# Single-axis linear stage with its own motor

**Who it is for**
- Operators of small assembly and dispensing lines who run and repair their own machines. The stage carries a fixture along a straight, level path.

**What it must do**
- Stroke 450 mm, speed 500 mm/s, payload 47 kg; a full loaded stroke within 1.1 s.
- Thrust at the tool face: 694 N rated, 2,080 N peak.
- Payload centre up to 60 mm above the tool face and 40 mm sideways.
- Return to a taught position within ±0.02 mm.
- Power loss at full speed and payload: no metal parts collide.
- A hand leaning with 200 N must not jam it.
- Ten strokes a minute, two shifts, five years, at 250 N average thrust.

**What it must fit**
- Beds 760 mm long, with no overhang. Ends face aisles, so they must be flat and closed.
- Bed threads M6, measured from one end: a pair 84 mm apart at 100 mm; six pairs 40 mm apart from 210 mm, at 100 mm pitch. 6 mm pins on the centre line at 250 and 650 mm.
- Tool plates: four M6 on 74 x 130 mm; two 6 mm pins midway, 130 mm apart. Plates overhang, so nothing fixed may rise above the tool face.
- At most 165 mm wide (loose leads excluded), 85 mm high, 13 kg.
- Existing cabinet drive: 220 V, 400 W, 3,000 rpm.

**Surroundings and safety**
- Indoors, 5 to 40 °C, light dust, no coolant.
- Protective earth to IEC 60204-1. A broken limit-sensor lead must stop the axis.

**Repairs**
- Greasing and changes of motor or sensors with the stage left on its bed, using hand tools and cutting no lead.

**Business**
- 600 a year; factory cost €750 with motor.
- The maker is a machine shop that builds linear axes. Tooling budget: €12,000 in all. Fitters align by hand with dial gauges.

## Design

**What the numbers ask of the drive**

At 500 mm/s and 3,000 rpm, one motor turn must move the load 10 mm. A 16 x 10 ball screw does this without gears. A 5 mm lead would need 6,000 rpm; a 20 mm lead would double the torque. At 87 % efficiency, 1.27 N m gives 2π x 1.27 x 0.87 / 0.01 = 694 N, and three times that torque gives 2,080 N.

A belt is the alternative. On a 30 mm pulley, 2,080 N needs 31 N m, about eight times the motor's peak, so it needs a gearbox as well. The screw wins.

Payload, carriage and the inertia of the shaft line act as about 74 kg. Rated thrust accelerates that at about 9 m/s², so a stroke takes 0.45/0.5 + 0.5/9 = 0.96 s.

**Where 100 mm of motor can go**

Beside the body, a 60 mm motor leaves 105 mm of the 165 mm width. Two 34 mm guide blocks and a 48 mm nut bracket already need 116 mm. Underneath, it leaves 25 mm of the 85 mm height, and a guide block on its rail is already 24 mm high. In line outside an end plate, it would need a hood of its own to give a flat, closed end. So the motor lies in line under the same cover as the screw, in a shallow pocket, with 1 mm below it, 2 mm above and 3 mm behind.

The length is then tight. The fixed bearings and most of the coupling sit in a nose, 48 mm wide, that passes under the saddle between the blocks. It reaches 68 mm past the buffers' seat. Without that overlap the stage would be 740 + 68 = 808 mm long, too much for the 760 mm bed.

**Guides and the fixed cover**

One rail with the screw beside it would put the thrust at least 17 + 14 = 31 mm off the rail, a 64 N m yaw at every peak. Two low size 15 rails, 84 mm apart with the screw between them, avoid this. Each carries two short blocks, 54 mm apart.

The worst block load comes from hitting the buffers at about 51 m/s². Pitch, yaw, roll and weight then add up to about 2.9 kN on one block, against its 5.35 kN rating.

A moving strip cover would seal better, but it wears and the operator pays for it. I use a fixed cover, with the saddle reaching round it in two wings. The tool face is at 76 mm; the highest fixed parts, the cover's screw heads, reach 74 mm. Two ribs under the cover run in grooves in the saddle. With them (I = 10,300 mm⁴) and a third rest on the bearing housing, 200 N at mid-span bends the cover about 0.7 mm. The gap is 1.5 mm.

**Holding the screw**

A pair of 7001 angular contact bearings takes thrust both ways at the motor end. At the other end a 6900 bearing can slide 1 mm each way. Steel and aluminium differ by 35 K x 550 mm x 11 x 10⁻⁶ = 0.2 mm over the whole temperature range.

The motor's pilot and the bearing seat are bored in one clamping of one housing. The double-disc coupling carries 5 N m against the 3.8 N m peak and accepts 0.18 mm of offset. The nut has 0.25 mm of radial room in its bracket, so fitters can let it find the screw before tightening it.

**Stopping without the drive**

A limit sensor trips 2 mm past the stroke. Peak thrust then stops the load in about 6 mm, including 3 ms of delay; the buffers stand 8 mm past the trip point. With the power gone, ½ x 74 x 0.5² = 9.3 J goes into two polyurethane buffers. They give an estimated 5 to 7 mm, at 3.8 to 2.7 kN, and metal stays clear for 8 mm.

The buffers at the idle end push on the end plate. As a beam between its upper screws, it sees 1.9 kN x 31 mm / 450 mm³ = 130 MPa, about half the yield of 6061-T6.

**Three dies, then milling**

At 600 a year, extrusion dies for base, cover and saddle should pay and fit the tooling budget; a casting mould for a 720 mm body is unlikely to. Milling the base from solid would start from a 15.8 kg billet to leave about 4.2 kg. In steel the same section would weigh over 12 kg and use up nearly all of the mass limit.

The base and cover are 6063-T6, which extrudes well in thin walls. The saddle and the milled end plates, bracket, housing and idle support are 6061-T6. Base and saddle are extruded with stock on the seats that matter. Both rail seats are milled in one clamping, flat together within 0.015 mm.

The retainer and two spacers that clamp the bearings are C45 steel. The sensor flag is 1 mm sheet, cut and bent. One end plate design serves both ends.

Cost also settles the screw: rolled, grade C7, not ground. Positions are taught, so lead error matters less than return to the same place.

**Leads that come out whole**

Motor and sensor leads end in moulded plugs that pass through grommets in the far wall, then run through clips on an outside slot. No joint lies under the open slots, and no cable moves. The limits conduct while lit, so a broken lead reads as a trip. The flag's 18 mm blade keeps a limit dark through 8 mm of overtravel and 8 mm of buffer give. The body has its own earth screw, with a toothed washer.

**Building and mending it**

Sensors, rails and blocks go in first, then the screw with both supports as one unit. The fitter dials the far rail and the screw in to the near rail, then reams the housing's dowel holes together with the base. The two far blocks are slid 3 mm outward to let the flag's blade down between them as the saddle goes on. Coupling, motor, end plates and cover follow.

To change the motor, take off the cover and the motor-end plate, loosen the coupling through the housing's window, undo the flange screws, open the clips on its leads and draw the motor out. Its plugs follow through their grommets. Sensors slide out lengthwise. Under a tool plate, the cover draws out into the aisle once the idle end plate is off.

**Check against the brief**

- Stroke, speed, stroke time: met; 450 mm, 500 mm/s, 0.96 s.
- Payload and its offset: met, if the buffers stay within their estimated 3.8 kN; 2.9 kN on the worst block.
- Thrust: missed at the tool face by the drag of rails and seals, which is still to be measured; the drive gives 694 N and 2,080 N with no margin. The cabinet drive has no more to give at 500 mm/s, so I ask the buyer: will the thrust less that drag do?
- Repeatability ±0.02 mm: to be tested. The screw's order must first limit the nut's axial play, which grade C7 does not.
- Power loss: to be tested; the buffers give an estimated 5 to 7 of their 8 mm.
- Hand load: 0.7 of 1.5 mm on the cover's centre line, which is enough only if the cover's own bow, not yet toleranced, stays within the other 0.8 mm; near an edge it also twists the cover, to be tested.
- Five years (5,400 km): to be tested. The 8.2 kN nut has ample life at 250 N, (8.2/0.25)³ x 10 km = 350,000 km; the bearing pair's life is not yet confirmed, and the guide blocks' is still to be worked out.
- Bed and tool patterns: met in size and place. Two round H7 holes could stand 0.1 mm off their pins' pitch in the base and 0.05 mm in the saddle, and jam. So one of each pair is a slot along the line between its pins, 6 mm H7 wide and 7 mm long, with 0.5 mm of room each way. Length 740 mm; ends flat and closed.
- Nothing above the tool face: met, by 2 mm.
- Width and height: met; 149.4 mm over the lead clamps, 76 mm.
- Mass: met on an estimated 11.5 kg.
- Drive supply: met; the motor takes 220 V and gives 400 W at 3,000 rpm.
- Temperature: expansion is covered; motor heat under the cover is to be tested.
- Earth: missed as drawn. The body's separate lead is 1.5 mm²; it needs 2.5 mm² of copper if protected from damage, 4 mm² if not. Lead and ring terminals must change, then be tested. Broken limit lead: met.
- Repairs: greasing and sensor changes met by layout. Motor change to be tested: its 15 mm plugs are a tight pass through 15 mm grommet bores.
- Cost and tooling: not costed; both must be priced against €750 and €12,000 before release. Three extrusions, a rolled screw and a shared end plate serve them.

Light dust stays an open question: the side slots let it in, and the wipers and sensors have yet to be tried in it. The other trade-offs are mine. There is no brake, so the stage is for level use only, and no room for a longer motor with one. A tool plate that covers the nut's grease nipple must come off for greasing.

The model that follows has no thrust in reserve for the drag, and whether it will do is not settled. Next:

1. Measure the drag and get the buyer's answer on thrust. Release waits for this, since a no means another drive and a bigger motor, and so a new layout: this one leaves only 3 mm behind the motor and 2 mm above it.
2. Fit the thicker earth lead and test the earth, then the power loss at full speed and payload. Release waits for both, and for the pricing of stage and tooling.

design.py (build123d, millimetres) builds the pieces and their assembly, and ends with product, the parts list, where each made piece names the folder of its shop programs. Its other words: bodies: what moves as one, the first standing still; joins: how the copies of a body hold; joints: a tree, each at 0 in the pose drawn; flexible: thin and springy; stops: copies that meet at the end of a range; couples: gears, screws, belts and cables; cables: drawn only; order: each copy with the way it comes from, and how far; show: about six seconds of the product at work; stands: false if it is held, hung or bolted down; mounted: what a wall, door or bench holds; carries: the load of its use; yearly: how many are made in a year; spec: the ratings, loads, sizes and flows of such a product; aside: pushed off its place meanwhile; drives: what moves each axis; tools: tool points with their payload; unit: two parts of one bought reducer or screw; tolerances: datums, sizes and fits that matter, by piece. Part 1 of 2:

FILE: design.py
"""Semi-enclosed ball screw linear stage, 140 wide, 450 stroke, with the servo motor under the cover."""
import math

from build123d import *


# ---- Body. x runs from the motor end, y = 0 is the middle plane, z = 0 the underside
LENGTH = 740
WIDTH = 140
HEIGHT = 73
PLATE_T = 10
AXIS_Z = 38  # screw and motor axis
DIE_R = 0.4  # least corner radius of the extrusions

# ---- Threads and their holes
PITCH = {3: 0.5, 4: 0.7, 5: 0.8, 6: 1}
CLEAR = {3: 3.4, 4: 4.5, 5: 5.5, 6: 6.6}
CBORE = {4: 7.5, 5: 9.5, 6: 11}
CBORE_DEEP = {4: 4.4, 5: 5.5}
CAP_HEAD = {3: (5.5, 2.5), 4: (7, 3), 5: (8.5, 4)}  # ISO 4762: head diameter, key
LEAD_IN, EDGE_BREAK = 0.5, 0.3
DOWEL_D, DOWEL_L, DOWEL_PRESS, DOWEL_MOUTH = 4, 16, 3.98, 4.6  # ISO 2338

# ---- Axis
STROKE = 450
OVERTRAVEL, LIMIT_PAST = 10, 2  # from each end of the stroke to the buffers, and to the limit switch
SADDLE_X = 330
SADDLE_L = 95
BUFFER_D, BUFFER_H, BUFFER_PLATE, BUFFER_STUD = 15, 20, 1.5, 6  # solid polyurethane on a steel plate with an M4 stud
BUFFER_GIVE = 8  # all metal stays so far apart when the buffers are met
BUFFER_Y, BUFFER_Z = 33, 53.5
BUFFER_TAP = 7.1
X_MAX = LENGTH - PLATE_T - BUFFER_H - SADDLE_L / 2
X_MIN = X_MAX - STROKE - 2 * OVERTRAVEL

# ---- Rails and blocks: low profile size 15, short blocks
RAIL_Y = 42
RAIL_W, RAIL_H = 15, 12.5
RAIL_L = 590
RAIL_X = LENGTH - PLATE_T - 4 - RAIL_L / 2
RAIL_PITCH, RAIL_HOLES, RAIL_SINK = 60, 10, 5.3
RAIL_TAP = 10.5
SEAT_Z = 21
RAIL_SEATS_LEVEL, BLOCK_SEATS_LEVEL = 0.015, 0.01  # each pair of seats lies flat in one common zone of this height
BLOCK_L, BLOCK_STEEL_L, BLOCK_W, BLOCK_H, BLOCK_GAP = 40, 23, 34, 24, 4.5
BLOCK_HOLES, BLOCK_TAP = 26, 6
BLOCK_X = 27
BLOCK_NIPPLE_Z = 18.5
BLOCK_TOP = SEAT_Z + BLOCK_H
ADJUST = 0.5  # room on the side that is dialled in to the reference side
SKIM, UNDER_SKIM = 0.5, 1  # stock on the extrusions' seats, and on the base's mounting face

# ---- Base
BASE_X0, BASE_X1 = PLATE_T, LENGTH - PLATE_T
WALL_H = 58
WALL_T = 3
WALL_Y = WIDTH / 2 - WALL_T
FLOOR_T = 10
LEDGE_Y0, LEDGE_Y1 = 31.5, RAIL_Y + RAIL_W / 2
SHOULDER_Y, SHOULDER_H = RAIL_Y - RAIL_W / 2, 3.5
TROUGH_Z = 12.5
SLOT_Z, SLOT_OPEN = 6.8, 3.6
SLOT_LIP, SLOT_W, SLOT_DEEP = 1.8, 6, 2.8  # T-slots for DIN 562 M3 square nuts
RIB_Y, RIB_H = 60, 10  # rib on each wall for the upper end plate screws
PORTS = [(50, 6), (64, 32)]  # y, z of the end plate screws
PORT_TAP = 13
BAY_W, BAY_Z, BAY_X1 = 62, 7, 145  # pocket under motor and housing
POCKET_R = 8.5
MOUNT_X, MOUNT_PITCH, MOUNT_PAIRS, MOUNT_Y = 200, 100, 6, 20  # M6 mounting holes in the floor
LEDGE_MOUNT_X = 90  # one more pair on the ledges beside the motor
MOUNT_SINK = 3  # their counterbores
PIN_D, PIN_MOUTH, PIN_X = 6, 6.6, (240, 640)  # an H7 hole and a slot in the underside for the machine's locating pins
PIN_SLOT = 7  # length of the slots here and in the saddle, so that two fixed pins cannot jam
PANEL_X0, PANEL_X1 = 38, 142  # the rib is cut away behind the grommets
EARTH_X = 31  # M4 through the far wall's rib

# ---- Top cover
COVER_W, COVER_FLAT, COVER_T = 115, 68, 3
COVER_EDGE_Z, COVER_LIP_Z, COVER_LIP_T = 69, 65, 2.5
GROOVES, GROOVE_PITCH, GROOVE_R, GROOVE_DEEP = 10, 6.5, 2.5, 0.5
COVER_SCREW_X, COVER_SCREW_Y = 6, 4 * GROOVE_PITCH
RECESS_W, RECESS_DEEP = 8.5, 1.2
# With its two ribs (I = 10,300 mm4) and its rest on the bearing housing, a hand's 200 N bend it 0.73 of its 1.5 gap
STIFFENER_Y, STIFFENER_T, STIFFENER_Z = 46, 5, 55
COVER_TAP = 8
COVER_SEAT = HEIGHT - COVER_T

# ---- End plates
LIP_T, LIP_RISE = 2, 0.5
PLATE_SIDE_Z, PLATE_CORNER_R = 62, 8
REBATE_Y, REBATE_Z, REBATE_R = COVER_W / 2 + 0.5, 53.5, 3
REBATE_SEAT_Y, REBATE_FOOT_Y, REBATE_KNEE_Z = 32, 42, 64
NICHE_W, NICHE_H, NICHE_Z, NICHE_DEEP = 42, 50, 32.5, 5  # room for the idle support's eye and the flange screws' heads
TAIL_POCKET_D, TAIL_POCKET_DEEP = 18, 7.5  # room for the ball screw's end
COVER_X0 = LIP_T + 0.2

# ---- Saddle
WING_Y0, WING_Y1, WING_Z0, WING_Z1, WING_R = 59, 71, 59, 76, 2
TOOL_PITCH, TOOL_Y, TOOL_TAP, TOOL_CSK = 37, 65, 12, 7.2
TOOL_PIN_DEEP = 12  # the outer holes of each wing are M6; between them the tool's locating pins enter an H7 hole and, in the far wing, a slot
SIDE_HOLE_X, SIDE_HOLE_Z, SIDE_TAP, SIDE_CSK = -8, 66, 7, 6  # M5; its thread, and its twin in the far wing
SADDLE_SIDE_Y, SADDLE_LIP_Z = 65.5, 41.5
DECK_Z, DECK_Y, DECK_EDGE_Z = 68.5, 34, 67
GUTTER_Z = 63.5  # the cover's edge hangs into it
COVER_GAP = 1.5  # round the cover's ribs
TUNNEL_Y, TUNNEL_Z = RAIL_Y - BLOCK_W / 2, 59
BLOCK_SCREWS = [(RAIL_Y - BLOCK_HOLES / 2, 25), (RAIL_Y + BLOCK_HOLES / 2, 20)]  # y, length
BLOCK_GRIP = 5.5
GREASE_HOLE = 25  # for a grease gun's coupler, over the ball nut's nipple

# ---- Ball screw 16 x 10 with a short end-cap nut, flange after DIN 69051
SCREW_D, LEAD = 16, 10
SCREW_X, SCREW_L = 193, 534  # fixed shoulder, threaded length
JOURNAL_D, JOURNAL_L, JOURNAL_THREAD = 12, 36, 12.5
STUB_D, STUB_L = 10, 12
TAIL_D, TAIL_L = 10, 8.5
NUT_D, NUT_L, FLANGE_D, FLANGE_T, FLANGE_FLATS, NUT_PCD = 28, 47, 48, 10, 40, 38
NUT_X = SCREW_X + BUFFER_GIVE + NUT_L - FLANGE_T - X_MIN  # the flange's seat, from the saddle's middle
NIPPLE_X = NUT_X + FLANGE_T / 2

# ---- Nut bracket
BRACKET_L, BRACKET_W, BRACKET_Z0, BRACKET_R = 36, 48, 18, 2
BRACKET_BORE = NUT_D + 0.5  # the nut finds its place on the screw before its flange is tightened
BRACKET_X = NUT_X - BRACKET_L / 2
BRACKET_PITCH, BRACKET_SCREW_Y = 24, 19.5  # four screws, and on each side a dowel between them
BRACKET_TAP, FLANGE_TAP = 13.5, 11.5
BRACKET_DOWEL_DEEP = 9.5
DOWEL_SLOT, DOWEL_SLOT_DEEP, DOWEL_PLAY = 5, 8, 0.02  # the saddle takes one dowel in a reamed hole, the other in a slot

# ---- Motor: stock 400 W servo, 60 mm frame, 100 long with its encoder, pilot 50, four M5 on a 70 circle
MOTOR_SQ, MOTOR_L, MOTOR_CAP_SQ, MOTOR_CAP_L, MOTOR_FLANGE_T = 60, 100, 56, 18, 7.5  # its heat leaves by flange and housing into the base
MOTOR_GAP = 3  # from the encoder's cap to the end plate
MOTOR_X = BASE_X0 + MOTOR_GAP + MOTOR_L
MOTOR_PILOT, MOTOR_PILOT_H, MOTOR_PCD = 50, 3, 70
MOTOR_SHAFT_D, MOTOR_SHAFT_L = 14, 30
MOTOR_TAP = 10.5
POWER_OUTLET, ENCODER_OUTLET, OUTLET_Y = 57, 88, 35.5  # the leads leave so far behind the flange
MOTOR_LEAD_D = 6

# ---- Bearings: a 7001 pair at the fixed end, a 6900 at the floating end
FIXED_D, BEARING_B, FIXED_INNER_D = 28, 8, 17.1
IDLE_D, IDLE_B, IDLE_INNER_D = 22, 6, 13.8
SPACER_D, SPACER_BORE, SPACER_L = 17, 12.05, 5
PAIR_X1 = SCREW_X - SPACER_L
PAIR_X0 = PAIR_X1 - 2 * BEARING_B
RETAINER_D, RETAINER_SQ, RETAINER_T, RETAINER_BORE = 45, 36, 5, 23
SPIGOT_D, SPIGOT_H = 27.9, 2
RETAINER_GAP = 0.7  # outlasts the pair's width tolerance of 0.5, so the spigot always bears on the rings
RETAINER_HOLES = 26
LOCKNUT_AF, LOCKNUT_L, LOCKNUT_COLLAR, LOCKNUT_SET = 19, 9, 1.5, 3.7

# ---- Bearing housing: its side shows through the slot
HOUSING_X0, HOUSING_X1 = 100, X_MIN - SADDLE_L / 2 - BUFFER_H
CHEEK_GAP = 65  # the motor's flange is sunk between two cheeks
HOUSING_Y, HOUSING_Z0, HOUSING_Z1 = 40, AXIS_Z - MOTOR_SQ / 2, AXIS_Z + MOTOR_SQ / 2
REST_Y = 30  # the cover lies on this pad
FOOT_T, FOOT_Y, FOOT_X1, FOOT_ROOT_R = 10, 44.5, 135, 8.5
FOOT_SCREW_X = (HOUSING_X0 + 6, FOOT_X1 - 8)
DOWEL_X = sum(FOOT_SCREW_X) / 2
FOOT_TAP, DOWEL_DEEP = 11.5, 7.5
NOSE_W, NOSE_Z0, NOSE_Z1, NOSE_R = 48, 14, 58, 2
CHAMBER, CHAMBER_R = 38, 8.5
CHAMBER_X1 = PAIR_X0 - SPIGOT_H + RETAINER_GAP
PILOT_DEEP = 4
WINDOW_X0, WINDOW_Z = MOTOR_X + 7, 48

# ---- Coupling: two disc packs, clamping hubs; the motor's shaft reaches into the middle ring
COUPLING_D, HUB_L, DISC_GAP, CLAMP_Y = 32, 12, 2, 11
MIDDLE_L, MIDDLE_BORE = 9, 16
DISC_X = (MIDDLE_L + DISC_GAP) / 2  # each pack, from the coupling's middle
COUPLING_L = MIDDLE_L + 2 * (DISC_GAP + HUB_L)
COUPLING_X = SCREW_X - JOURNAL_L - 0.5 - COUPLING_L / 2
CLAMP_X, CLAMP_SEAT = 8, 4  # the clamp screw's place from the disc, and its head above the slit

# ---- Idle support
IDLE_X0, IDLE_T = 718, 11  # the foot
IDLE_W, IDLE_FOOT_T, IDLE_HEEL_W, IDLE_NECK_W, IDLE_ROOT_R = 60, 8, 28, 16, 3.2
EYE_D, EYE_T = 27, 8  # the flange screws' heads pass outside eye and neck
EYE_X0 = X_MAX + BUFFER_GIVE + NUT_X + FLANGE_T
IDLE_Z0, IDLE_POCKET_X = 9, 708
IDLE_PLAY = 0.6  # in its pocket: it is set sideways with the saddle run up to it
IDLE_SCREW_Y = 24.5

# ---- Sensors and flag
SENSOR_Y, SENSOR_W, SENSOR_H, SENSOR_T = 57, 13.4, 12, 6
SENSOR_SLOT, SENSOR_HOLES, SENSOR_EAR_T = 6, 14, 2
FLAG_W, FLAG_T, FLAG_R, FLAG_Y0, FLAG_Z0, FLAG_CORNER = 13, 1, 1, 27, 19.5, 1.5
FLAG_HOLES_Y, FLAG_TAP = (31, 38), 6.5
BLADE_H, BLADE_R, BLADE_SPARE = 5, 0.5, 2  # the flag's lower end, which reaches under the far blocks
BLADE_L = OVERTRAVEL - LIMIT_PAST + BUFFER_GIVE + BLADE_SPARE  # a limit stays dark however far the buffers give
BLOCKS_ASIDE = 3  # each far block stands so far off its place while the blade comes down between them
HOME_OFFSET = 30
STROKE_X0, STROKE_X1 = X_MIN + OVERTRAVEL, X_MAX - OVERTRAVEL
SENSOR_X = [STROKE_X0 - LIMIT_PAST - BLADE_L / 2, STROKE_X0 + HOME_OFFSET - BLADE_L / 2, STROKE_X1 + LIMIT_PAST + BLADE_L / 2]
LEAD_D = 2.8
CLIP_X, CLIP_Z = (320, 440, 560), 18

# ---- The leads leave whole through grommets in the far wall, are clamped to its T-slot, and end in their own plugs
GROMMET_HOLE, GROMMET_BORE, GROMMET_OD, GROMMET_F, GROMMET_Z = 20, 15, 25, 2, AXIS_Z
GROMMET_X = {"Encoder": 59, "Power": 90, "Sensor": 120}
PCLIP_D, PCLIP_W, PCLIP_T, PCLIP_BEND, PCLIP_HX, PCLIP_END = 6, 10, 1.2, 1, 11, 16  # loop, band, screw and the legs' end from the lead
PCLIP_X = {"Encoder": 112, "Power": 162, "Sensor": 205}
PCLIP_Y, PCLIP_Z = WIDTH / 2 + PCLIP_T + PCLIP_D / 2, SLOT_Z + PCLIP_HX  # the lead in its loop
PLUGS = {  # moulded on the leads: thread, grip, length, pins on the circle, that circle, pin, where they lie
    "Encoder": dict(d=12, grip=15, l=45, pins=8, pc=5.5, pin=0.8, at=[(170, 106)]),
    "Power": dict(d=12, grip=15, l=50, pins=4, pc=5.8, pin=1.5, at=[(255, 106)]),
    "Sensor": dict(d=8, grip=10, l=35, pins=3, pc=3.4, pin=1, at=[(360, 78), (360, 89), (360, 100)]),
}

# ---- Earth terminal
EARTH_HOLE = 4.3  # hole in the ring
EARTH_B = 8  # ring's outer diameter
EARTH_T = 0.75  # ring thickness
EARTH_F = 7  # from the stud's axis to the sleeve
EARTH_H = 10  # sleeve length
EARTH_BARREL = 3.3  # barrel's outer diameter; its bore is BARREL - 2 T
EARTH_BARRELL = 4.8  # barrel length
EARTH_SLEEVE = 4.3  # sleeve diameter before crimping
WASHER_T = 0.5  # the toothed washer lies under it and bites through the anodising
EARTH_Z = PORTS[1][1]
EARTH_TAG = (70, 95, (EARTH_SLEEVE - EARTH_BARREL) / 2)  # the lead's other end, for the machine's earth bar

# ---- Patterns
SIDES = (-1, 1)  # -1 is the reference side
RAIL_SCREW_X = [RAIL_X + RAIL_PITCH * (k - (RAIL_HOLES - 1) / 2) for k in range(RAIL_HOLES)]
LEDGE_MOUNT_XY = [(LEDGE_MOUNT_X, s * RAIL_Y) for s in SIDES]
MOUNT_XY = [(MOUNT_X + MOUNT_PITCH * k, s * MOUNT_Y) for k in range(MOUNT_PAIRS) for s in SIDES]
FOOT_XY = [(x, s * FOOT_Y) for x in FOOT_SCREW_X for s in SIDES]
DOWEL_XY = [(DOWEL_X, s * FOOT_Y) for s in SIDES]
IDLE_XY = [(IDLE_X0 + IDLE_T / 2, s * IDLE_SCREW_Y) for s in SIDES]
PORT_YZ = [(s * y, z) for y, z in PORTS for s in SIDES]
BUFFER_YZ = [(s * BUFFER_Y, BUFFER_Z) for s in SIDES]
BRACKET_XY = [(BRACKET_X + t * BRACKET_PITCH / 2, s * BRACKET_SCREW_Y) for t in SIDES for s in SIDES]
BRACKET_DOWEL_XY = [(BRACKET_X, s * BRACKET_SCREW_Y) for s in SIDES]
TOOL_XY = [(t * TOOL_PITCH, s * TOOL_Y) for s in SIDES for t in SIDES]
TOOL_PIN_XY = [(0, s * TOOL_Y) for s in SIDES]


def square_yz(half):
    """Four places on a square about the screw's axis."""
    return [(s * half, AXIS_Z + t * half) for t in SIDES for s in SIDES]


MOTOR_YZ = square_yz(MOTOR_PCD / 2 * math.cos(math.radians(45)))
FLANGE_YZ = square_yz(NUT_PCD / 2 * math.cos(math.radians(45)))
RETAINER_YZ = square_yz(RETAINER_HOLES / 2)

UP = (Align.CENTER, Align.CENTER, Align.MIN)
DOWN = (Align.CENTER, Align.CENTER, Align.MAX)
TO_X, TO_MINUS_X, TO_Y, TO_MINUS_Y, TO_MINUS_Z = (0, 90, 0), (0, -90, 0), (-90, 0, 0), (90, 0, 0), (180, 0, 0)  # turn z that way


# ---------------------------------------------------------------- features
def drill_depth(d, deep):
    """Depth of the tap drill's full diameter under a blind thread."""
    return deep + 2 * PITCH[d]


def blind(d, deep):
    """A hole down from each current location."""
    Cylinder(d / 2, deep, align=DOWN, mode=Mode.SUBTRACT)


def tapped(d, deep):
    """A blind metric thread down from each current location, with its tap drill's hole."""
    blind(d, deep)
    blind(d - PITCH[d], drill_depth(d, deep))


def countersunk(d, mouth):
    """A 90 degree lead-in at the mouth of a hole."""
    Cone(d / 2, mouth / 2, (mouth - d) / 2, align=DOWN, mode=Mode.SUBTRACT)


def counterbored(d, through, deep=None):
    """Clearance hole and counterbore for a socket cap screw."""
    blind(CLEAR[d], through)
    blind(CBORE[d], deep or CBORE_DEEP[d])


def on_x_face(x, places, turn):
    """Locations on a face across the stage."""
    return Locations(*[Location((x, y, z), turn) for y, z in places])


def mirrored(half):
    """A whole outline from its half at y > 0."""
    return half + [(-y, z) for y, z in reversed(half)]


# ---------------------------------------------------------------- extrusion dies
def base_section():
    side, lip, floor = WIDTH / 2, SLOT_LIP, SLOT_LIP + SLOT_DEEP
    t_slot = [(0, -SLOT_OPEN / 2), (lip, -SLOT_OPEN / 2), (lip, -SLOT_W / 2), (floor, -SLOT_W / 2),
              (floor, SLOT_W / 2), (lip, SLOT_W / 2), (lip, SLOT_OPEN / 2), (0, SLOT_OPEN / 2)]
    rib_z = PORTS[1][1]
    half = [(side, -UNDER_SKIM), *[(side - deep, SLOT_Z + across) for deep, across in t_slot], (side, WALL_H), (WALL_Y, WALL_H),
            (WALL_Y, rib_z + RIB_H / 2), (RIB_Y, rib_z + RIB_H / 2), (RIB_Y, rib_z - RIB_H / 2), (WALL_Y, rib_z - RIB_H / 2),
            (WALL_Y, TROUGH_Z), *[(SENSOR_Y - across, TROUGH_Z - deep) for deep, across in t_slot], (LEDGE_Y1, TROUGH_Z),
            (LEDGE_Y1, SEAT_Z + SKIM), (SHOULDER_Y + SKIM, SEAT_Z + SKIM), (SHOULDER_Y + SKIM, SEAT_Z + SHOULDER_H),
            (LEDGE_Y0, SEAT_Z + SHOULDER_H), (LEDGE_Y0, FLOOR_T)]
    with BuildSketch() as section:
        Polygon(*mirrored(half), align=None)
        fillet(section.vertices(), DIE_R)
    return section.sketch


def cover_section():
    edge, crease = COVER_W / 2, COVER_FLAT / 2
    fall = (HEIGHT - COVER_EDGE_Z) / (edge - crease)
    rib0, rib1, lip = STIFFENER_Y - STIFFENER_T / 2, STIFFENER_Y + STIFFENER_T / 2, edge - COVER_LIP_T
    under = {y: (y, COVER_SEAT - fall * (y - crease)) for y in (rib0, rib1, lip)}
    half = [(crease, COVER_SEAT), under[rib0], (rib0, STIFFENER_Z), (rib1, STIFFENER_Z), under[rib1], under[lip], (lip, COVER_LIP_Z),
            (edge, COVER_LIP_Z), (edge, COVER_EDGE_Z), (crease, HEIGHT)]
    with BuildSketch() as section:
        Polygon(*mirrored(half), align=None)
        fillet([v for v in section.vertices() if abs(abs(v.X) - crease) < 0.01], 20)
        fillet([v for v in section.vertices() if abs(v.Y - COVER_EDGE_Z) < 0.01], 2.5)
        fillet([v for v in section.vertices() if v.Y < COVER_LIP_Z + 1.5 or abs(abs(v.X) - STIFFENER_Y) < STIFFENER_T], 0.6)
        with Locations((0, HEIGHT + GROOVE_R - GROOVE_DEEP)):
            with GridLocations(GROOVE_PITCH, 1, GROOVES, 1):
                Circle(GROOVE_R, mode=Mode.SUBTRACT)
        fillet([v for v in section.vertices() if v.Y > HEIGHT - 0.01 and abs(v.X) < GROOVES * GROOVE_PITCH / 2 - 1], 1)
    return section.sketch


def saddle_section():
    block_side = RAIL_Y + BLOCK_W / 2
    y0, y1 = (STIFFENER_Y + s * (STIFFENER_T / 2 + COVER_GAP) for s in SIDES)
    floor = STIFFENER_Z - COVER_GAP
    groove = [(y1, GUTTER_Z), (y1, floor), (y0, floor), (y0, DECK_EDGE_Z)]
    half = [(TUNNEL_Y, TUNNEL_Z - SKIM), (TUNNEL_Y, BLOCK_TOP - SKIM), (block_side - SKIM, BLOCK_TOP - SKIM), (block_side - SKIM, SADDLE_LIP_Z),
            (SADDLE_SIDE_Y, SADDLE_LIP_Z), (SADDLE_SIDE_Y, WING_Z0), (WING_Y1, WING_Z0), (WING_Y1, WING_Z1 + SKIM), (WING_Y0, WING_Z1 + SKIM),
            (WING_Y0, GUTTER_Z), *groove, (DECK_Y, DECK_Z)]
    with BuildSketch() as section:
        Polygon(*mirrored(half), align=None)
        fillet([v for v in section.vertices() if v.Y < WING_Z1], DIE_R)
        fillet(section.vertices().group_by(Axis.Y)[-1], WING_R)
    return section.sketch


# ---------------------------------------------------------------- made pieces
def make_base():
    with BuildPart() as base:
        with BuildSketch(Plane.YZ.offset(BASE_X0)):
            add(base_section())
        extrude(amount=BASE_X1 - BASE_X0)
        split(bisect_by=Plane.XY, keep=Keep.TOP)  # the mounting face is milled flat, and the seats are cut from it
        # rail seats; the shoulders are taken off under the housing's feet and in the motor bay
        with BuildSketch(Plane.XY.offset(SEAT_Z)):
            for y0, y1 in ((-LEDGE_Y1 - 1, -SHOULDER_Y), (SHOULDER_Y - ADJUST, LEDGE_Y1 + 1)):
                with Locations((0, y0)):
                    Rectangle(LENGTH, y1 - y0, align=Align.MIN)
            Rectangle(FOOT_X1 + 2, 2 * LEDGE_Y1, align=(Align.MIN, Align.CENTER))
        extrude(amount=SHOULDER_H, mode=Mode.SUBTRACT)
        # pockets for motor and housing, and for the idle support
        with BuildSketch(Plane.XY.offset(BAY_Z)):
            RectangleRounded(2 * BAY_X1, BAY_W, POCKET_R)
        extrude(amount=FLOOR_T + 1 - BAY_Z, mode=Mode.SUBTRACT)
        with BuildSketch(Plane.XY.offset(IDLE_Z0)):
            with Locations((LENGTH, 0)):
                RectangleRounded(2 * (LENGTH - IDLE_POCKET_X), IDLE_W, POCKET_R)
        extrude(amount=FLOOR_T - IDLE_Z0, mode=Mode.SUBTRACT)
        # wall behind the grommets
        with BuildSketch(Plane.XY.offset(SEAT_Z + SHOULDER_H)):
            with Locations((PANEL_X0, WALL_Y)):
                RectangleRounded(PANEL_X1 - PANEL_X0, 3 * POCKET_R, POCKET_R, align=(Align.MIN, Align.MAX))
        extrude(amount=2 * RIB_H, mode=Mode.SUBTRACT)
        with Locations(*[Location((x, WIDTH / 2, GROMMET_Z), TO_Y) for x in GROMMET_X.values()]):
            blind(GROMMET_HOLE, WALL_T + 1)
        with Locations(*[(x, s * RAIL_Y, SEAT_Z) for x in RAIL_SCREW_X for s in SIDES]):
            tapped(4, RAIL_TAP)
        with Locations(Location((EARTH_X, WIDTH / 2, EARTH_Z), TO_Y)):
            blind(4, WIDTH / 2 - RIB_Y)
        with Locations(*[(x, y, SEAT_Z) for x, y in FOOT_XY]):
            tapped(5, FOOT_TAP)
        with Locations(*[(x, y, SEAT_Z) for x, y in DOWEL_XY]):
            blind(DOWEL_PRESS, DOWEL_DEEP)
            countersunk(DOWEL_D, DOWEL_MOUTH)
        with Locations(*[(x, y, IDLE_Z0) for x, y in IDLE_XY]):
            blind(5, IDLE_Z0)
        for places, top in ((LEDGE_MOUNT_XY, SEAT_Z), (MOUNT_XY, FLOOR_T)):
            with Locations(*[(x, y, top) for x, y in places]):
                counterbored(6, top, MOUNT_SINK)
        with Locations(Location((PIN_X[0], 0, 0), TO_MINUS_Z)):
            blind(PIN_D, FLOOR_T)
            countersunk(PIN_D, PIN_MOUTH)
        with BuildSketch(Plane.XY):
            with Locations((PIN_X[1], 0)):
                SlotOverall(PIN_SLOT, PIN_D)
        extrude(amount=FLOOR_T, mode=Mode.SUBTRACT)
        for x, turn in ((BASE_X0, TO_MINUS_X), (BASE_X1, TO_X)):
            with on_x_face(x, PORT_YZ, turn):
                tapped(5, PORT_TAP)
    return base.part


def make_top_cover():
    with BuildPart() as cover:
        with BuildSketch(Plane.YZ.offset(COVER_X0)):
            add(cover_section())
        extrude(amount=LENGTH - 2 * COVER_X0)
        # head recesses, open to the ends
        with BuildSketch(Plane.XY.offset(HEIGHT)):
            with Locations(*[(x, s * COVER_SCREW_Y) for x in (0, LENGTH) for s in SIDES]):
                SlotCenterToCenter(2 * COVER_SCREW_X, RECESS_W)
        extrude(amount=-RECESS_DEEP, mode=Mode.SUBTRACT)
        with Locations(*[(x, s * COVER_SCREW_Y, HEIGHT) for x in (COVER_SCREW_X, LENGTH - COVER_SCREW_X) for s in SIDES]):
            blind(CLEAR[4], COVER_T)
    return cover.part


def plate_outline():
    with BuildSketch() as outline:
        half = [(WIDTH / 2, 0), (WIDTH / 2, PLATE_SIDE_Z), (REBATE_Y, COVER_EDGE_Z + LIP_RISE), (COVER_FLAT / 2, HEIGHT + LIP_RISE)]
        Polygon(*mirrored(half), align=None)
        fillet([v for v in outline.vertices() if v.Y > 0], PLATE_CORNER_R)
        fillet(outline.vertices().group_by(Axis.Y)[0], 1)
    return outline.sketch


def plate_rebate():
    """The room for the cover's end, behind the lip."""
    half = [(REBATE_SEAT_Y, COVER_SEAT), (REBATE_FOOT_Y, REBATE_KNEE_Z), (REBATE_FOOT_Y, REBATE_Z), (REBATE_Y, REBATE_Z), (REBATE_Y, HEIGHT + 14)]
    with BuildSketch() as rebate:
        Polygon(*mirrored(half), align=None)
        fillet(rebate.vertices().group_by(Axis.Y)[0], REBATE_R)
    return rebate.sketch


def make_end_plate():
    """Outer face on x = 0. One plate serves both ends."""
    with BuildPart() as plate:
        with BuildSketch(Plane.YZ):
            add(plate_outline())
        extrude(amount=PLATE_T)
        with BuildSketch(Plane.YZ.offset(LIP_T)):
            add(plate_rebate())
        extrude(amount=PLATE_T, mode=Mode.SUBTRACT)
        with on_x_face(0, PORT_YZ, TO_MINUS_X):
            counterbored(5, PLATE_T)
        with on_x_face(PLATE_T, BUFFER_YZ, TO_X):
            tapped(4, BUFFER_TAP)
        with BuildSketch(Plane.YZ.offset(PLATE_T)):
            with Locations((0, NICHE_Z)):
                RectangleRounded(NICHE_W, NICHE_H, POCKET_R)
        extrude(amount=-NICHE_DEEP, mode=Mode.SUBTRACT)
        with on_x_face(PLATE_T, [(0, AXIS_Z)], TO_X):
            blind(TAIL_POCKET_D, TAIL_POCKET_DEEP)
        with Locations(*[(COVER_SCREW_X, s * COVER_SCREW_Y, COVER_SEAT) for s in SIDES]):
            tapped(4, COVER_TAP)
    return plate.part


def block_screw_seat(length):
    return BLOCK_TOP - BLOCK_GRIP + length


def make_saddle():
    with BuildPart() as saddle:
        with BuildSketch(Plane.YZ):
            add(saddle_section())
        extrude(amount=SADDLE_L / 2, both=True)
        # block seats with their reference shoulder, the bracket's seat, and the tool face
        block_side = RAIL_Y + BLOCK_W / 2
        with Locations((0, ADJUST / 2, BLOCK_TOP)):
            Box(SADDLE_L, 2 * block_side + ADJUST, 10, align=DOWN, mode=Mode.SUBTRACT)
        with Locations((0, 0, TUNNEL_Z)):
            Box(SADDLE_L, 2 * TUNNEL_Y - 1, 2, align=DOWN, mode=Mode.SUBTRACT)
        with Locations((0, 0, WING_Z1)):
            Box(SADDLE_L, 2 * WING_Y1, 2, align=UP, mode=Mode.SUBTRACT)
        with Locations(*[(x, y, WING_Z1) for x, y in TOOL_XY]):
            tapped(6, TOOL_TAP)
            countersunk(6, TOOL_CSK)
        with Locations((*TOOL_PIN_XY[0], WING_Z1)):
            blind(PIN_D, TOOL_PIN_DEEP)
            countersunk(PIN_D, TOOL_CSK)
        with BuildSketch(Plane.XY.offset(WING_Z1)):
            with Locations(TOOL_PIN_XY[1]):
                SlotOverall(PIN_SLOT, PIN_D, rotation=90)
        extrude(amount=-TOOL_PIN_DEEP, mode=Mode.SUBTRACT)
        with Locations(Location((SIDE_HOLE_X, -WING_Y1, SIDE_HOLE_Z), TO_MINUS_Y), Location((SIDE_HOLE_X, WING_Y1, SIDE_HOLE_Z), TO_Y)):
            tapped(5, SIDE_TAP)
            countersunk(5, SIDE_CSK)
        for y, length in BLOCK_SCREWS:
            with Locations(*[(t * BLOCK_X, s * y, DECK_Z) for s in SIDES for t in SIDES]):
                counterbored(4, DECK_Z - BLOCK_TOP, DECK_Z - block_screw_seat(length))
        with Locations(*[(x, y, DECK_Z) for x, y in BRACKET_XY]):
            counterbored(5, DECK_Z - TUNNEL_Z)
        with Locations(Location((*BRACKET_DOWEL_XY[0], TUNNEL_Z), TO_MINUS_Z)):
            blind(DOWEL_D + DOWEL_PLAY, DECK_Z - TUNNEL_Z)
            countersunk(DOWEL_D + DOWEL_PLAY, DOWEL_MOUTH)
        with BuildSketch(Plane.XY.offset(TUNNEL_Z)):
            with Locations(BRACKET_DOWEL_XY[1]):
                SlotOverall(DOWEL_SLOT, DOWEL_D + DOWEL_PLAY, rotation=90)
        extrude(amount=DOWEL_SLOT_DEEP, mode=Mode.SUBTRACT)
        with BuildSketch(Plane.XY.offset(TUNNEL_Z)):  # notch over the ball nut's nipple
            with Locations((NIPPLE_X, 0)):
                Circle(GREASE_HOLE / 2)
        extrude(amount=DECK_Z - TUNNEL_Z, mode=Mode.SUBTRACT)
        with Locations(*[Location((0, y, BLOCK_TOP), TO_MINUS_Z) for y in FLAG_HOLES_Y]):
            tapped(3, FLAG_TAP)
    return saddle.part


def bracket_outline():
    with BuildSketch() as outline:
        with Locations((0, BRACKET_Z0)):
            RectangleRounded(BRACKET_W, TUNNEL_Z - BRACKET_Z0, BRACKET_R, align=(Align.CENTER, Align.MIN))
    return outline.sketch


def make_nut_bracket():
    """In the saddle's coordinates."""
    with BuildPart() as bracket:
        with BuildSketch(Plane.YZ.offset(NUT_X)):
            add(bracket_outline())
        extrude(amount=-BRACKET_L)
        with on_x_face(NUT_X, [(0, AXIS_Z)], TO_X):  # for the DIN 69051 nut
            blind(BRACKET_BORE, BRACKET_L)
            countersunk(BRACKET_BORE, BRACKET_BORE + 2 * LEAD_IN)
        with on_x_face(NUT_X, FLANGE_YZ, TO_X):
            tapped(5, FLANGE_TAP)
        with Locations(*[(x, y, TUNNEL_Z) for x, y in BRACKET_XY]):
            tapped(5, BRACKET_TAP)
        with Locations(*[(x, y, TUNNEL_Z) for x, y in BRACKET_DOWEL_XY]):
            blind(DOWEL_PRESS, BRACKET_DOWEL_DEEP)
            countersunk(DOWEL_D, DOWEL_MOUTH)
    return bracket.part


def nose_outline():
    with BuildSketch() as outline:
        with Locations((0, NOSE_Z0)):
            RectangleRounded(NOSE_W, NOSE_Z1 - NOSE_Z0, NOSE_R, align=(Align.CENTER, Align.MIN))
    return outline.sketch


def make_bearing_housing():
    """Motor seat, coupling chamber and fixed bearing seat in one piece; its feet stand on the rail seats, and the cover lies on its top."""
    half = [(MOTOR_SQ / 2, HOUSING_Z0), (MOTOR_SQ / 2, SEAT_Z), (LEDGE_Y1, SEAT_Z), (LEDGE_Y1, SEAT_Z + FOOT_T),
            (HOUSING_Y, SEAT_Z + FOOT_T), (HOUSING_Y, HOUSING_Z1), (REST_Y, HOUSING_Z1), (REST_Y, COVER_SEAT)]
    with BuildPart() as housing:
        with BuildSketch(Plane.YZ.offset(HOUSING_X0)):
            Polygon(*mirrored(half), align=None)
        extrude(amount=FOOT_X1 - HOUSING_X0)
        with BuildSketch(Plane.YZ.offset(HOUSING_X0)):  # the motor's face, between the cheeks
            Rectangle(CHEEK_GAP, HEIGHT, align=(Align.CENTER, Align.MIN))
        extrude(amount=MOTOR_X - HOUSING_X0, mode=Mode.SUBTRACT)
        with BuildSketch(Plane.YZ.offset(HOUSING_X1)):  # above the feet, the buffers' face is set back
            with Locations(*[(s * (NOSE_W + WIDTH) / 2, SEAT_Z + FOOT_T) for s in SIDES]):
                RectangleRounded(WIDTH, HEIGHT, FOOT_ROOT_R, align=(Align.CENTER, Align.MIN))
            with Locations((0, WINDOW_Z)):
                Rectangle(WIDTH, HEIGHT, align=(Align.CENTER, Align.MIN))
        extrude(amount=FOOT_X1 - HOUSING_X1, mode=Mode.SUBTRACT)
        with BuildSketch(Plane.YZ.offset(HOUSING_X1)):  # the nose passes under the saddle, between the blocks
            add(nose_outline())
        extrude(amount=SCREW_X - HOUSING_X1)
        with BuildSketch(Plane.YZ.offset(MOTOR_X)):
            with Locations((0, AXIS_Z)):
                RectangleRounded(CHAMBER, CHAMBER, CHAMBER_R)
        extrude(amount=CHAMBER_X1 - MOTOR_X, mode=Mode.SUBTRACT)
        with BuildSketch(Plane.XY.offset(WINDOW_Z)):  # window for the keys of coupling and locknut
            with Locations((WINDOW_X0, 0)):
                RectangleRounded(CHAMBER_X1 - WINDOW_X0, CHAMBER, CHAMBER_R, align=(Align.MIN, Align.CENTER))
        extrude(amount=COVER_SEAT - WINDOW_Z, mode=Mode.SUBTRACT)
        with on_x_face(MOTOR_X, [(0, AXIS_Z)], TO_MINUS_X):  # H7 pilot of a 60 mm servo flange
            blind(MOTOR_PILOT, PILOT_DEEP)
            countersunk(MOTOR_PILOT, MOTOR_PILOT + 2 * LEAD_IN)
        with on_x_face(CHAMBER_X1, [(0, AXIS_Z)], TO_MINUS_X):  # H7 seat of the 7001 pair
            blind(FIXED_D, PAIR_X1 - CHAMBER_X1)
            countersunk(FIXED_D, FIXED_D + 2 * LEAD_IN)
            blind(RETAINER_BORE, SCREW_X - CHAMBER_X1)
        with on_x_face(MOTOR_X, MOTOR_YZ[:2], TO_MINUS_X):
            tapped(5, MOTOR_TAP)
        with on_x_face(MOTOR_X, MOTOR_YZ[2:], TO_MINUS_X):  # the upper two are tapped through
            blind(5, HOUSING_X1 - MOTOR_X)
        with on_x_face(SCREW_X, RETAINER_YZ, TO_X):
            counterbored(4, SCREW_X - CHAMBER_X1)
        with on_x_face(HOUSING_X1, BUFFER_YZ, TO_X):
            tapped(4, BUFFER_TAP)
        with Locations(*[(x, y, SEAT_Z + FOOT_T) for x, y in FOOT_XY]):
            blind(CLEAR[5], FOOT_T)
        with Locations(*[(x, y, SEAT_Z + FOOT_T) for x, y in DOWEL_XY]):  # reamed together with the base, once the screw runs true
            blind(DOWEL_PRESS, FOOT_T)
            countersunk(DOWEL_D, DOWEL_MOUTH)
    return housing.part


def idle_outline():
    foot, neck = IDLE_W / 2 - IDLE_PLAY / 2, IDLE_NECK_W / 2
    half = [(foot, IDLE_Z0), (foot, IDLE_Z0 + IDLE_FOOT_T), (neck, IDLE_Z0 + IDLE_FOOT_T), (neck, AXIS_Z)]
    with BuildSketch() as outline:
        Polygon(*mirrored(half), align=None)
        with Locations((0, AXIS_Z)):
            Circle(EYE_D / 2)
        fillet([v for v in outline.vertices() if abs(abs(v.X) - neck) < 0.01], IDLE_ROOT_R)
        chamfer(outline.vertices().group_by(Axis.Y)[0], EDGE_BREAK)
    return outline.sketch


def make_idle_support():
    """The foot stands on the base's end; the eye is set back into the end plate's niche."""
    with BuildPart() as support:
        with BuildSketch(Plane.YZ.offset(IDLE_X0)):
            add(idle_outline())
        extrude(amount=EYE_X0 + EYE_T - IDLE_X0)
        with BuildSketch(Plane.YZ.offset(IDLE_X0)):  # the ball nut's flange passes over the foot
            with Locations((0, IDLE_Z0 + IDLE_FOOT_T)):
                Rectangle(IDLE_W, HEIGHT, align=(Align.CENTER, Align.MIN))
        extrude(amount=EYE_X0 - IDLE_X0, mode=Mode.SUBTRACT)
        with BuildSketch(Plane.YZ.offset(IDLE_X0 + IDLE_T)):  # the foot's ends stay in front of the end plate
            with GridLocations(IDLE_W + IDLE_HEEL_W, 1, 2, 1):
                Rectangle(IDLE_W, HEIGHT)
        extrude(amount=EYE_T, mode=Mode.SUBTRACT)
        with on_x_face(EYE_X0, [(0, AXIS_Z)], TO_MINUS_X):  # H7, through: the 6900's outer ring floats in it
            blind(IDLE_D, EYE_T)
            countersunk(IDLE_D, IDLE_D + 2 * LEAD_IN)
        with Locations(*[(x, y, IDLE_Z0 + IDLE_FOOT_T) for x, y in IDLE_XY]):
            blind(CLEAR[5], IDLE_FOOT_T)
    return support.part


def retainer_outline():
    with BuildSketch() as outline:
        Circle(RETAINER_D / 2)
        Rectangle(RETAINER_SQ, RETAINER_SQ, mode=Mode.INTERSECT)
    return outline.sketch


def make_bearing_retainer():
    """Back on z = 0; the spigot presses the outer rings."""
    with BuildPart() as retainer:
        with BuildSketch():
            add(retainer_outline())
        extrude(amount=RETAINER_T)
        with Locations((0, 0, RETAINER_T)):
            Cylinder(SPIGOT_D / 2, SPIGOT_H, align=UP)
        chamfer(retainer.edges().group_by(Axis.Z)[-1], EDGE_BREAK)
        Hole(RETAINER_BORE / 2)
        with GridLocations(RETAINER_HOLES, RETAINER_HOLES, 2, 2):
            Hole(4 / 2)
    return retainer.part


def make_spacer():
    with BuildPart() as spacer:
        Cylinder(SPACER_D / 2, SPACER_L, align=UP)
        Hole(SPACER_BORE / 2)
        chamfer(spacer.edges().filter_by(GeomType.CIRCLE), EDGE_BREAK)
    return spacer.part


def make_flag():
    """In the saddle's coordinates."""
    out = SENSOR_Y + FLAG_T / 2
    with BuildPart() as flag:
        with BuildSketch(Plane.YZ) as side:
            Polygon((FLAG_Y0, BLOCK_TOP), (FLAG_Y0, BLOCK_TOP - FLAG_T), (out - FLAG_T, BLOCK_TOP - FLAG_T),
                    (out - FLAG_T, FLAG_Z0), (out, FLAG_Z0), (out, BLOCK_TOP), align=None)
            fillet(side.vertices().sort_by_distance((out, BLOCK_TOP))[0], FLAG_R + FLAG_T)
            fillet(side.vertices().sort_by_distance((out - FLAG_T, BLOCK_TOP - FLAG_T))[0], FLAG_R)
        extrude(amount=FLAG_W / 2, both=True)
        with Locations((0, SENSOR_Y, FLAG_Z0)):
            Box(BLADE_L, FLAG_T, BLADE_H, align=UP)
        fillet(flag.edges().filter_by(Axis.Y).group_by(Axis.Z)[1], BLADE_R)
        fillet(flag.edges().filter_by(Axis.Z).group_by(Axis.Y)[0] + flag.edges().filter_by(Axis.Y).group_by(Axis.Z)[0], FLAG_CORNER)
        with Locations(*[(0, y, BLOCK_TOP) for y in FLAG_HOLES_Y]):
            blind(CLEAR[3], FLAG_T)
    return flag.part


# ---------------------------------------------------------------- bought pieces
def rail_section(play):
    w, waist, h = RAIL_W / 2 + play, 5.7 + play, RAIL_H
    with BuildSketch() as section:
        Polygon(*mirrored([(w, 0), (w, 4.2), (waist, 5.8), (waist, 7.8), (w, 9.4), (w, h - 1.4 + play), (w - 1.4, h + play)]), align=None)
    return section.sketch


def make_rail():
    with BuildPart() as rail:
        with BuildSketch(Plane.YZ):
            add(rail_section(0))
        extrude(amount=RAIL_L / 2, both=True)
        with Locations((0, 0, RAIL_H)):
            with GridLocations(RAIL_PITCH, 1, RAIL_HOLES, 1):
                counterbored(4, RAIL_H, RAIL_SINK)
    return rail.part


def make_guide_block():
    """On a rail whose underside is z = 0: steel body, end caps and wipers; the nipple's hole faces +x."""
    with BuildPart() as block:
        with Locations((0, 0, BLOCK_GAP)):
            Box(BLOCK_STEEL_L, BLOCK_W, BLOCK_H - BLOCK_GAP, align=UP)
            chamfer(block.edges().filter_by(Axis.X).group_by(Axis.Z)[-1], 0.5)
            Box(BLOCK_L - 5, BLOCK_W - 0.6, BLOCK_H - BLOCK_GAP - 0.6, align=UP)
            Box(BLOCK_L - 2, BLOCK_W - 1.6, BLOCK_H - BLOCK_GAP - 1.2, align=UP)
        with Locations(*[Location((0, s * 12.5, 13), TO_X) for s in SIDES]):  # heads of the wipers' screws
            Cylinder(2, BLOCK_L)
        with BuildSketch(Plane.YZ):
            add(rail_section(0.05))
        extrude(amount=BLOCK_L, both=True, mode=Mode.SUBTRACT)
        with Locations(*[(0, s * BLOCK_HOLES / 2, BLOCK_H) for s in SIDES]):
            blind(4, BLOCK_TAP)
        with Locations(Location((BLOCK_L / 2 - 1, 0, BLOCK_NIPPLE_Z), TO_X)):
            blind(4, 5)
    return block.part


def grease_nipple(d, deep, af, high):
    """Hexagon's underside on z = 0."""
    k = high / 10.5
    with BuildPart() as nipple:
        Cylinder(d / 2, deep, align=DOWN)
        with BuildSketch():
            RegularPolygon(af / 2, 6, major_radius=False)
        extrude(amount=3 * k)
        with BuildSketch(Plane.XZ):
            Polygon(*[(r * k, z * k) for r, z in ((0, 3), (3, 3), (2.45, 4.4), (2.45, 5.8), (3.25, 6.8), (3.25, 7.9), (1.6, 10.5), (0, 10.5))], align=None)
        revolve(axis=Axis.Z)
        Hole(k)
    return nipple.part


def make_block_nipple():
    return grease_nipple(4, 4, 5, 6.5)


def make_nut_nipple():
    return grease_nipple(6, 5.5, 7, 10.5)


def make_ball_screw():
    """Along z, the fixed shoulder on z = 0."""
    with BuildPart() as screw:
        Cylinder(SCREW_D / 2, SCREW_L, align=UP)
        chamfer(screw.edges().filter_by(GeomType.CIRCLE), 0.8)
        Cylinder(JOURNAL_D / 2, JOURNAL_L, align=DOWN)
        with Locations((0, 0, -JOURNAL_L)):
            Cylinder(STUB_D / 2, STUB_L, align=DOWN)
        with Locations((0, 0, SCREW_L)):
            Cylinder(TAIL_D / 2, TAIL_L, align=UP)
        ends = screw.edges().filter_by(GeomType.CIRCLE).sort_by(Axis.Z)
        chamfer([ends[0], ends[-1]], LEAD_IN)
        for z, wide, outer, root in ((SCREW_L + IDLE_B, 1.1, TAIL_D, 9.6), (JOURNAL_THREAD - JOURNAL_L, 1.5, JOURNAL_D, 10.6)):
            with BuildSketch(Plane.XY.offset(z)):  # DIN 471 groove; run-out of the locknut's thread
                Circle(outer / 2 + 1)
                Circle(root / 2, mode=Mode.SUBTRACT)
            extrude(amount=wide, mode=Mode.SUBTRACT)
    return screw.part


def make_ball_nut():
    """Along z, the flange's seat on z = 0 and the body below; the oil hole faces -x."""
    with BuildPart() as nut:
        with BuildSketch():
            Circle(FLANGE_D / 2)
            Rectangle(FLANGE_FLATS, FLANGE_D, mode=Mode.INTERSECT)
            for angle in (45, 90, 135):
                with PolarLocations(NUT_PCD / 2, 2, start_angle=angle):
                    Circle(CLEAR[5] / 2, mode=Mode.SUBTRACT)
        extrude(amount=FLANGE_T)
        Cylinder(NUT_D / 2 - 0.01, NUT_L - FLANGE_T, align=DOWN)  # g6
        chamfer(nut.edges().sort_by(Axis.Z)[0], 0.8)
        Hole(SCREW_D / 2 + 0.03)
        with Locations((0, 0, FLANGE_T), (0, 0, FLANGE_T - NUT_L)):  # seats of the wipers
            Cylinder(11, 2, mode=Mode.SUBTRACT)
        with Locations(Location((-FLANGE_FLATS / 2, 0, FLANGE_T / 2), TO_MINUS_X)):
            blind(6, 7.5)
            blind(3, FLANGE_FLATS / 2)
    return nut.part


def inner_ring(bore, outside, width):
    with BuildPart() as ring:
        Cylinder(outside / 2, width, align=UP)
        Hole(bore / 2)
        chamfer(ring.edges().filter_by(GeomType.CIRCLE).filter_by(lambda e: e.radius < bore / 2 + 1), 0.3)
    return ring.part


def outer_ring(inner, outside, width):
    with BuildPart() as ring:
        Cylinder(outside / 2, width, align=UP)
        chamfer(ring.edges().filter_by(GeomType.CIRCLE), 0.3)
        Hole(inner / 2 + 0.05)
        with Locations((0, 0, 0), (0, 0, width)):
            Cylinder(outside / 2 - 2.2, 0.6, mode=Mode.SUBTRACT)
    return ring.part


def make_fixed_bearing_inner():
    return inner_ring(JOURNAL_D, FIXED_INNER_D, BEARING_B)


def make_fixed_bearing_outer():
    return outer_ring(FIXED_INNER_D, FIXED_D, BEARING_B)


def make_idle_bearing_inner():
    return inner_ring(TAIL_D, IDLE_INNER_D, IDLE_B)


def make_idle_bearing_outer():
    return outer_ring(IDLE_INNER_D, IDLE_D, IDLE_B)


def make_locknut():
    """M12 x 1. Back on z = 0, the pressing face on top; the set screw comes from +y."""
    with BuildPart() as nut:
        with BuildSketch():
            RegularPolygon(LOCKNUT_AF / 2, 6, major_radius=False)
        extrude(amount=LOCKNUT_L - LOCKNUT_COLLAR)
        Cylinder(SPACER_D / 2, LOCKNUT_L, align=UP)
        Hole(JOURNAL_D / 2)
        with Locations(Location((0, LOCKNUT_AF / 2, LOCKNUT_SET), TO_Y)):
            blind(3, LOCKNUT_AF / 2)
    return nut.part

def make_circlip():
    """DIN 471 10 x 1, sprung into its groove."""
    with BuildPart() as ring:
        with BuildSketch():
            with Locations((0, 0.36)):
                Circle(6.24)
            with Locations((0, -2.9)):
                Rectangle(8.4, 8, align=(Align.CENTER, Align.MAX))
            Circle(8.1, mode=Mode.INTERSECT)
            Circle(4.8, mode=Mode.SUBTRACT)
            Rectangle(2.4, 12, align=(Align.CENTER, Align.MAX), mode=Mode.SUBTRACT)
            with Locations((-2.7, -6), (2.7, -6)):
                Circle(0.75, mode=Mode.SUBTRACT)
        extrude(amount=1)
    return ring.part


def coupling_hub(bore, way):
    """Along x, the disc at x = 0 and the hub toward way; slit on the +y side."""
    with BuildPart() as hub:
        with BuildSketch(Plane.YZ.offset(way * DISC_GAP / 2)):
            Circle(COUPLING_D / 2)
            Circle(bore / 2, mode=Mode.SUBTRACT)
        extrude(amount=way * HUB_L)
        chamfer(hub.edges().filter_by(GeomType.CIRCLE), 0.4)
        with Locations((way * (DISC_GAP + HUB_L) / 2, 0, 0)):
            Box(HUB_L, COUPLING_D, 1, align=(Align.CENTER, Align.MIN, Align.CENTER), mode=Mode.SUBTRACT)
        with Locations((way * CLAMP_X, CLAMP_Y, COUPLING_D / 2)):
            blind(6, COUPLING_D / 2 - CLAMP_SEAT)
            blind(CLEAR[3], COUPLING_D / 2)
            blind(3, COUPLING_D)
    return hub.part


def make_motor_hub():
    return coupling_hub(MOTOR_SHAFT_D, -1)


def make_screw_hub():
    return coupling_hub(STUB_D, 1)


def make_coupling_disc():
    """A disc pack, on two bushes to each side."""
    with BuildPart() as disc:
        with BuildSketch(Plane.YZ):
            Circle(COUPLING_D / 2 - 0.5)
            Circle(MOTOR_SHAFT_D / 2 + 0.5, mode=Mode.SUBTRACT)
        extrude(amount=0.3, both=True)
        for way in SIDES:
            with BuildSketch(Plane.YZ):
                with PolarLocations(11.5, 2, start_angle=90 + way * 45):
                    Circle(2.75)
            extrude(amount=way * DISC_GAP / 2)
    return disc.part


def make_coupling_ring():
    """Between the two disc packs."""
    with BuildPart() as ring:
        with BuildSketch(Plane.YZ):
            Circle(COUPLING_D / 2)
            Circle(MIDDLE_BORE / 2, mode=Mode.SUBTRACT)
        extrude(amount=MIDDLE_L / 2, both=True)
        chamfer(ring.edges().filter_by(GeomType.CIRCLE), 0.4)
    return ring.part


def motor_section(size):
    """The square frame, relieved at the corners for the screws' key."""
    with BuildSketch() as section:
        RectangleRounded(size, size, 3)
        with PolarLocations(MOTOR_PCD / 2 + 3, 4, start_angle=45):
            SlotCenterToCenter(6, 10.5, mode=Mode.SUBTRACT)
    return section.sketch


def make_motor_stator():
    """Along x, the flange's face on x = 0."""
    with BuildPart() as stator:
        with BuildSketch(Plane.YZ):
            RectangleRounded(MOTOR_SQ, MOTOR_SQ, 4)
            with PolarLocations(MOTOR_PCD / 2, 4, start_angle=45):
                Circle(CLEAR[5] / 2, mode=Mode.SUBTRACT)
        extrude(amount=-MOTOR_FLANGE_T)
        with BuildSketch(Plane.YZ.offset(-MOTOR_FLANGE_T)):
            add(motor_section(MOTOR_SQ))
        extrude(amount=MOTOR_FLANGE_T + MOTOR_CAP_L - MOTOR_L)
        with BuildSketch(Plane.YZ):
            Circle(MOTOR_PILOT / 2 - 0.01)  # h7
        extrude(amount=MOTOR_PILOT_H)
        chamfer(stator.edges().sort_by(Axis.X)[-1], LEAD_IN)
        with Locations((-POWER_OUTLET, MOTOR_SQ / 2, 0)):
            Box(12, 11, 18, align=(Align.MAX, Align.MIN, Align.CENTER))
        with Locations(Location((MOTOR_PILOT_H, 0, 0), TO_X)):
            blind(MOTOR_SHAFT_D + 0.1, MOTOR_L)
        with Locations(Location((-16, 0, 0), TO_X)):
            blind(31, 50)
    return stator.part


def make_motor_rotor():
    with BuildPart() as rotor:
        with Locations(Location((MOTOR_SHAFT_L, 0, 0), TO_X)):
            Cylinder(MOTOR_SHAFT_D / 2, MOTOR_SHAFT_L + MOTOR_L - MOTOR_CAP_L - 1, align=DOWN)
        chamfer(rotor.edges().sort_by(Axis.X)[-1], LEAD_IN)
        with Locations(Location((-16.05, 0, 0), TO_X)):
            Cylinder(15, 49.9, align=DOWN)
    return rotor.part


def make_motor_encoder():
    with BuildPart() as cap:
        with BuildSketch(Plane.YZ.offset(MOTOR_CAP_L - MOTOR_L)):
            add(motor_section(MOTOR_CAP_SQ))
        extrude(amount=-MOTOR_CAP_L)
        with Locations((-ENCODER_OUTLET, MOTOR_CAP_SQ / 2, 0)):
            Box(10, 12, 15, align=(Align.MAX, Align.MIN, Align.CENTER))
    return cap.part


def make_buffer():
    """The polyurethane, bonded to its plate; the seat is z = 0."""
    with BuildPart() as buffer:
        with BuildSketch(Plane.XY.offset(BUFFER_PLATE)):
            Circle(BUFFER_D / 2)
        extrude(amount=BUFFER_H - BUFFER_PLATE)
        fillet(buffer.edges().sort_by(Axis.Z)[-1], 0.8)
    return buffer.part


def make_buffer_stud():
    with BuildPart() as stud:
        Cylinder(BUFFER_D / 2, BUFFER_PLATE, align=UP)
        Cylinder(4 / 2, BUFFER_STUD, align=DOWN)
        chamfer(stud.edges().sort_by(Axis.Z)[0], 0.4)
    return stud.part


def make_sensor():
    """Slotted photo sensor, standing on z = 0; the flag passes along x."""
    with BuildPart() as sensor:
        with BuildSketch():
            SlotCenterToCenter(SENSOR_HOLES, 7.5)
            with GridLocations(SENSOR_HOLES, 1, 2, 1):
                Circle(1.6, mode=Mode.SUBTRACT)
        extrude(amount=SENSOR_EAR_T)
        Box(SENSOR_T, SENSOR_W, SENSOR_H, align=UP)
        with Locations((0, 0, SENSOR_H)):
            Box(SENSOR_T, SENSOR_SLOT, SENSOR_H / 2, align=DOWN, mode=Mode.SUBTRACT)
    return sensor.part


def make_square_nut():
    """DIN 562 M3, hanging under z = 0."""
    with BuildPart() as nut:
        Box(5.5, 5.5, 1.8, align=DOWN)
        chamfer(nut.edges().filter_by(Axis.X), 0.2)
        Hole(3 / 2)
    return nut.part


def make_lead_clip():
    """Its adhesive back on y = 0; the lead runs along x."""
    with BuildPart() as clip:
        Box(10, 1, 9, align=(Align.CENTER, Align.MAX, Align.CENTER))
        with BuildSketch(Plane.YZ):
            Polygon((-1, -1.5), (-4, -1.5), (-4, 1.5), (-3.2, 2.2), (-3.2, 3), (-5, 2), (-5, -2.5), (-1, -2.5), align=None)
        extrude(amount=3, both=True)
    return clip.part


def make_grommet():
    """The wall's outer face lies on z = 0."""
    with BuildPart() as grommet:
        with Locations((0, 0, GROMMET_F / 2), (0, 0, -WALL_T - GROMMET_F / 2)):
            Cylinder(GROMMET_OD / 2, GROMMET_F)
        fillet(grommet.edges().filter_by(GeomType.CIRCLE), 0.4 * GROMMET_F)
        Cylinder(GROMMET_HOLE / 2, WALL_T, align=DOWN)
        Hole(GROMMET_BORE / 2)
    return grommet.part


def make_p_clip():
    """Screwed shut: the lower leg lies on z = 0, the lead runs along y above x = 0, the screw is at +x."""
    loop, bend = PCLIP_D / 2 + PCLIP_T / 2, PCLIP_BEND + PCLIP_T / 2
    centre, upper = loop + PCLIP_T / 2, 1.5 * PCLIP_T + 0.05
    fall = math.degrees(math.asin((centre - upper - bend) / (loop + bend)))
    knee = (loop + bend) * math.cos(math.radians(fall))
    with BuildPart() as clip:
        with BuildLine(Plane.XZ) as path:
            Line((PCLIP_END, PCLIP_T / 2), (0, PCLIP_T / 2))
            CenterArc((0, centre), loop, -90, -270 - fall)
            CenterArc((knee, upper + bend), bend, 180 - fall, 90 + fall)
            Line((knee, upper), (PCLIP_END, upper))
        with BuildSketch(Plane(origin=(PCLIP_END, 0, PCLIP_T / 2), x_dir=(0, 1, 0), z_dir=(-1, 0, 0))):
            Rectangle(PCLIP_W, PCLIP_T)
        sweep(path=path.line)
        with Locations((PCLIP_HX, 0)):
            Hole(CLEAR[3] / 2)
        fillet(clip.edges().filter_by(Axis.Z).group_by(Axis.X)[-1], 0.4 * PCLIP_W)
    return clip.part


def moulded_plug(p, lead, first_pin=0):
    """IEC 61076-2 cable plug along z; its lead enters at z = 0. One pin stands first_pin ahead of the others."""
    r, long, cup = p["grip"] / 2, p["l"], 0.7 * p["d"]
    with BuildPart() as plug:
        with BuildSketch(Plane.XZ):
            Polygon((0, 0), (lead / 2 + 1, 0), (r - 1, 0.3 * long), (r - 1, 0.6 * long), (r, 0.6 * long), (r, long - cup),
                    (p["d"] / 2, long - cup), (p["d"] / 2, long), (0, long), align=None)
        revolve(axis=Axis.Z)
        with Locations((0, 0, long)):
            blind(p["d"] - 3, cup)
        with Locations((0, 0, long - cup)):
            with PolarLocations(p["pc"] / 2, p["pins"]):
                Cylinder(p["pin"] / 2, cup - 2.5, align=UP)
            with Locations((p["pc"] / 2, 0)):
                Cylinder(p["pin"] / 2, cup - 2.5 + first_pin, align=UP)
            with Locations((0, p["d"] / 2 - 1.5)):  # key
                Box(1, 1, cup, align=UP)
    return plug.part


def make_power_plug():
    return moulded_plug(PLUGS["Power"], MOTOR_LEAD_D, first_pin=1.5)  # the earth pin makes first and breaks last


def make_encoder_plug():
    return moulded_plug(PLUGS["Encoder"], MOTOR_LEAD_D)


def make_sensor_plug():
    return moulded_plug(PLUGS["Sensor"], LEAD_D)


def make_earth_terminal():
    with BuildPart() as terminal:
        with BuildSketch():
            Circle(EARTH_B / 2)
            with Locations((EARTH_F / 2 - 0.1, 0)):
                Rectangle(EARTH_F - 0.2, 0.85 * EARTH_BARREL)  # the neck, which runs into the barrel
            Circle(EARTH_HOLE / 2, mode=Mode.SUBTRACT)
        extrude(amount=EARTH_T)
        with BuildSketch(Plane.YZ.offset(EARTH_F - 0.8)):
            with Locations((0, EARTH_BARREL / 2)):
                Circle(EARTH_BARREL / 2)
                Circle(EARTH_BARREL / 2 - EARTH_T, mode=Mode.SUBTRACT)
        extrude(amount=EARTH_BARRELL)
    return terminal.part


def make_earth_sleeve():
    with BuildPart() as sleeve:
        with BuildSketch(Plane.YZ.offset(EARTH_F)):
            with Locations((0, EARTH_BARREL / 2)):
                Circle(EARTH_SLEEVE / 2)
                Circle(EARTH_BARREL / 2 + 0.03, mode=Mode.SUBTRACT)
        extrude(amount=EARTH_H)
        fillet(sleeve.edges().filter_by(GeomType.CIRCLE).group_by(Axis.X)[-1].sort_by(SortBy.RADIUS)[-1], 0.2)
    return sleeve.part


def make_toothed_washer():
    """DIN 6797 A 4.3."""
    with BuildPart() as washer:
        with BuildSketch():
            Circle(4)
            Circle(2.15, mode=Mode.SUBTRACT)
            with PolarLocations(4, 8):
                Rectangle(1.8, 1.2, mode=Mode.SUBTRACT)
        extrude(amount=WASHER_T)
    return washer.part


def make_dowel():
    with BuildPart() as dowel:
        Cylinder(DOWEL_D / 2, DOWEL_L, align=UP)
        chamfer(dowel.edges().filter_by(GeomType.CIRCLE), 0.4)
    return dowel.part
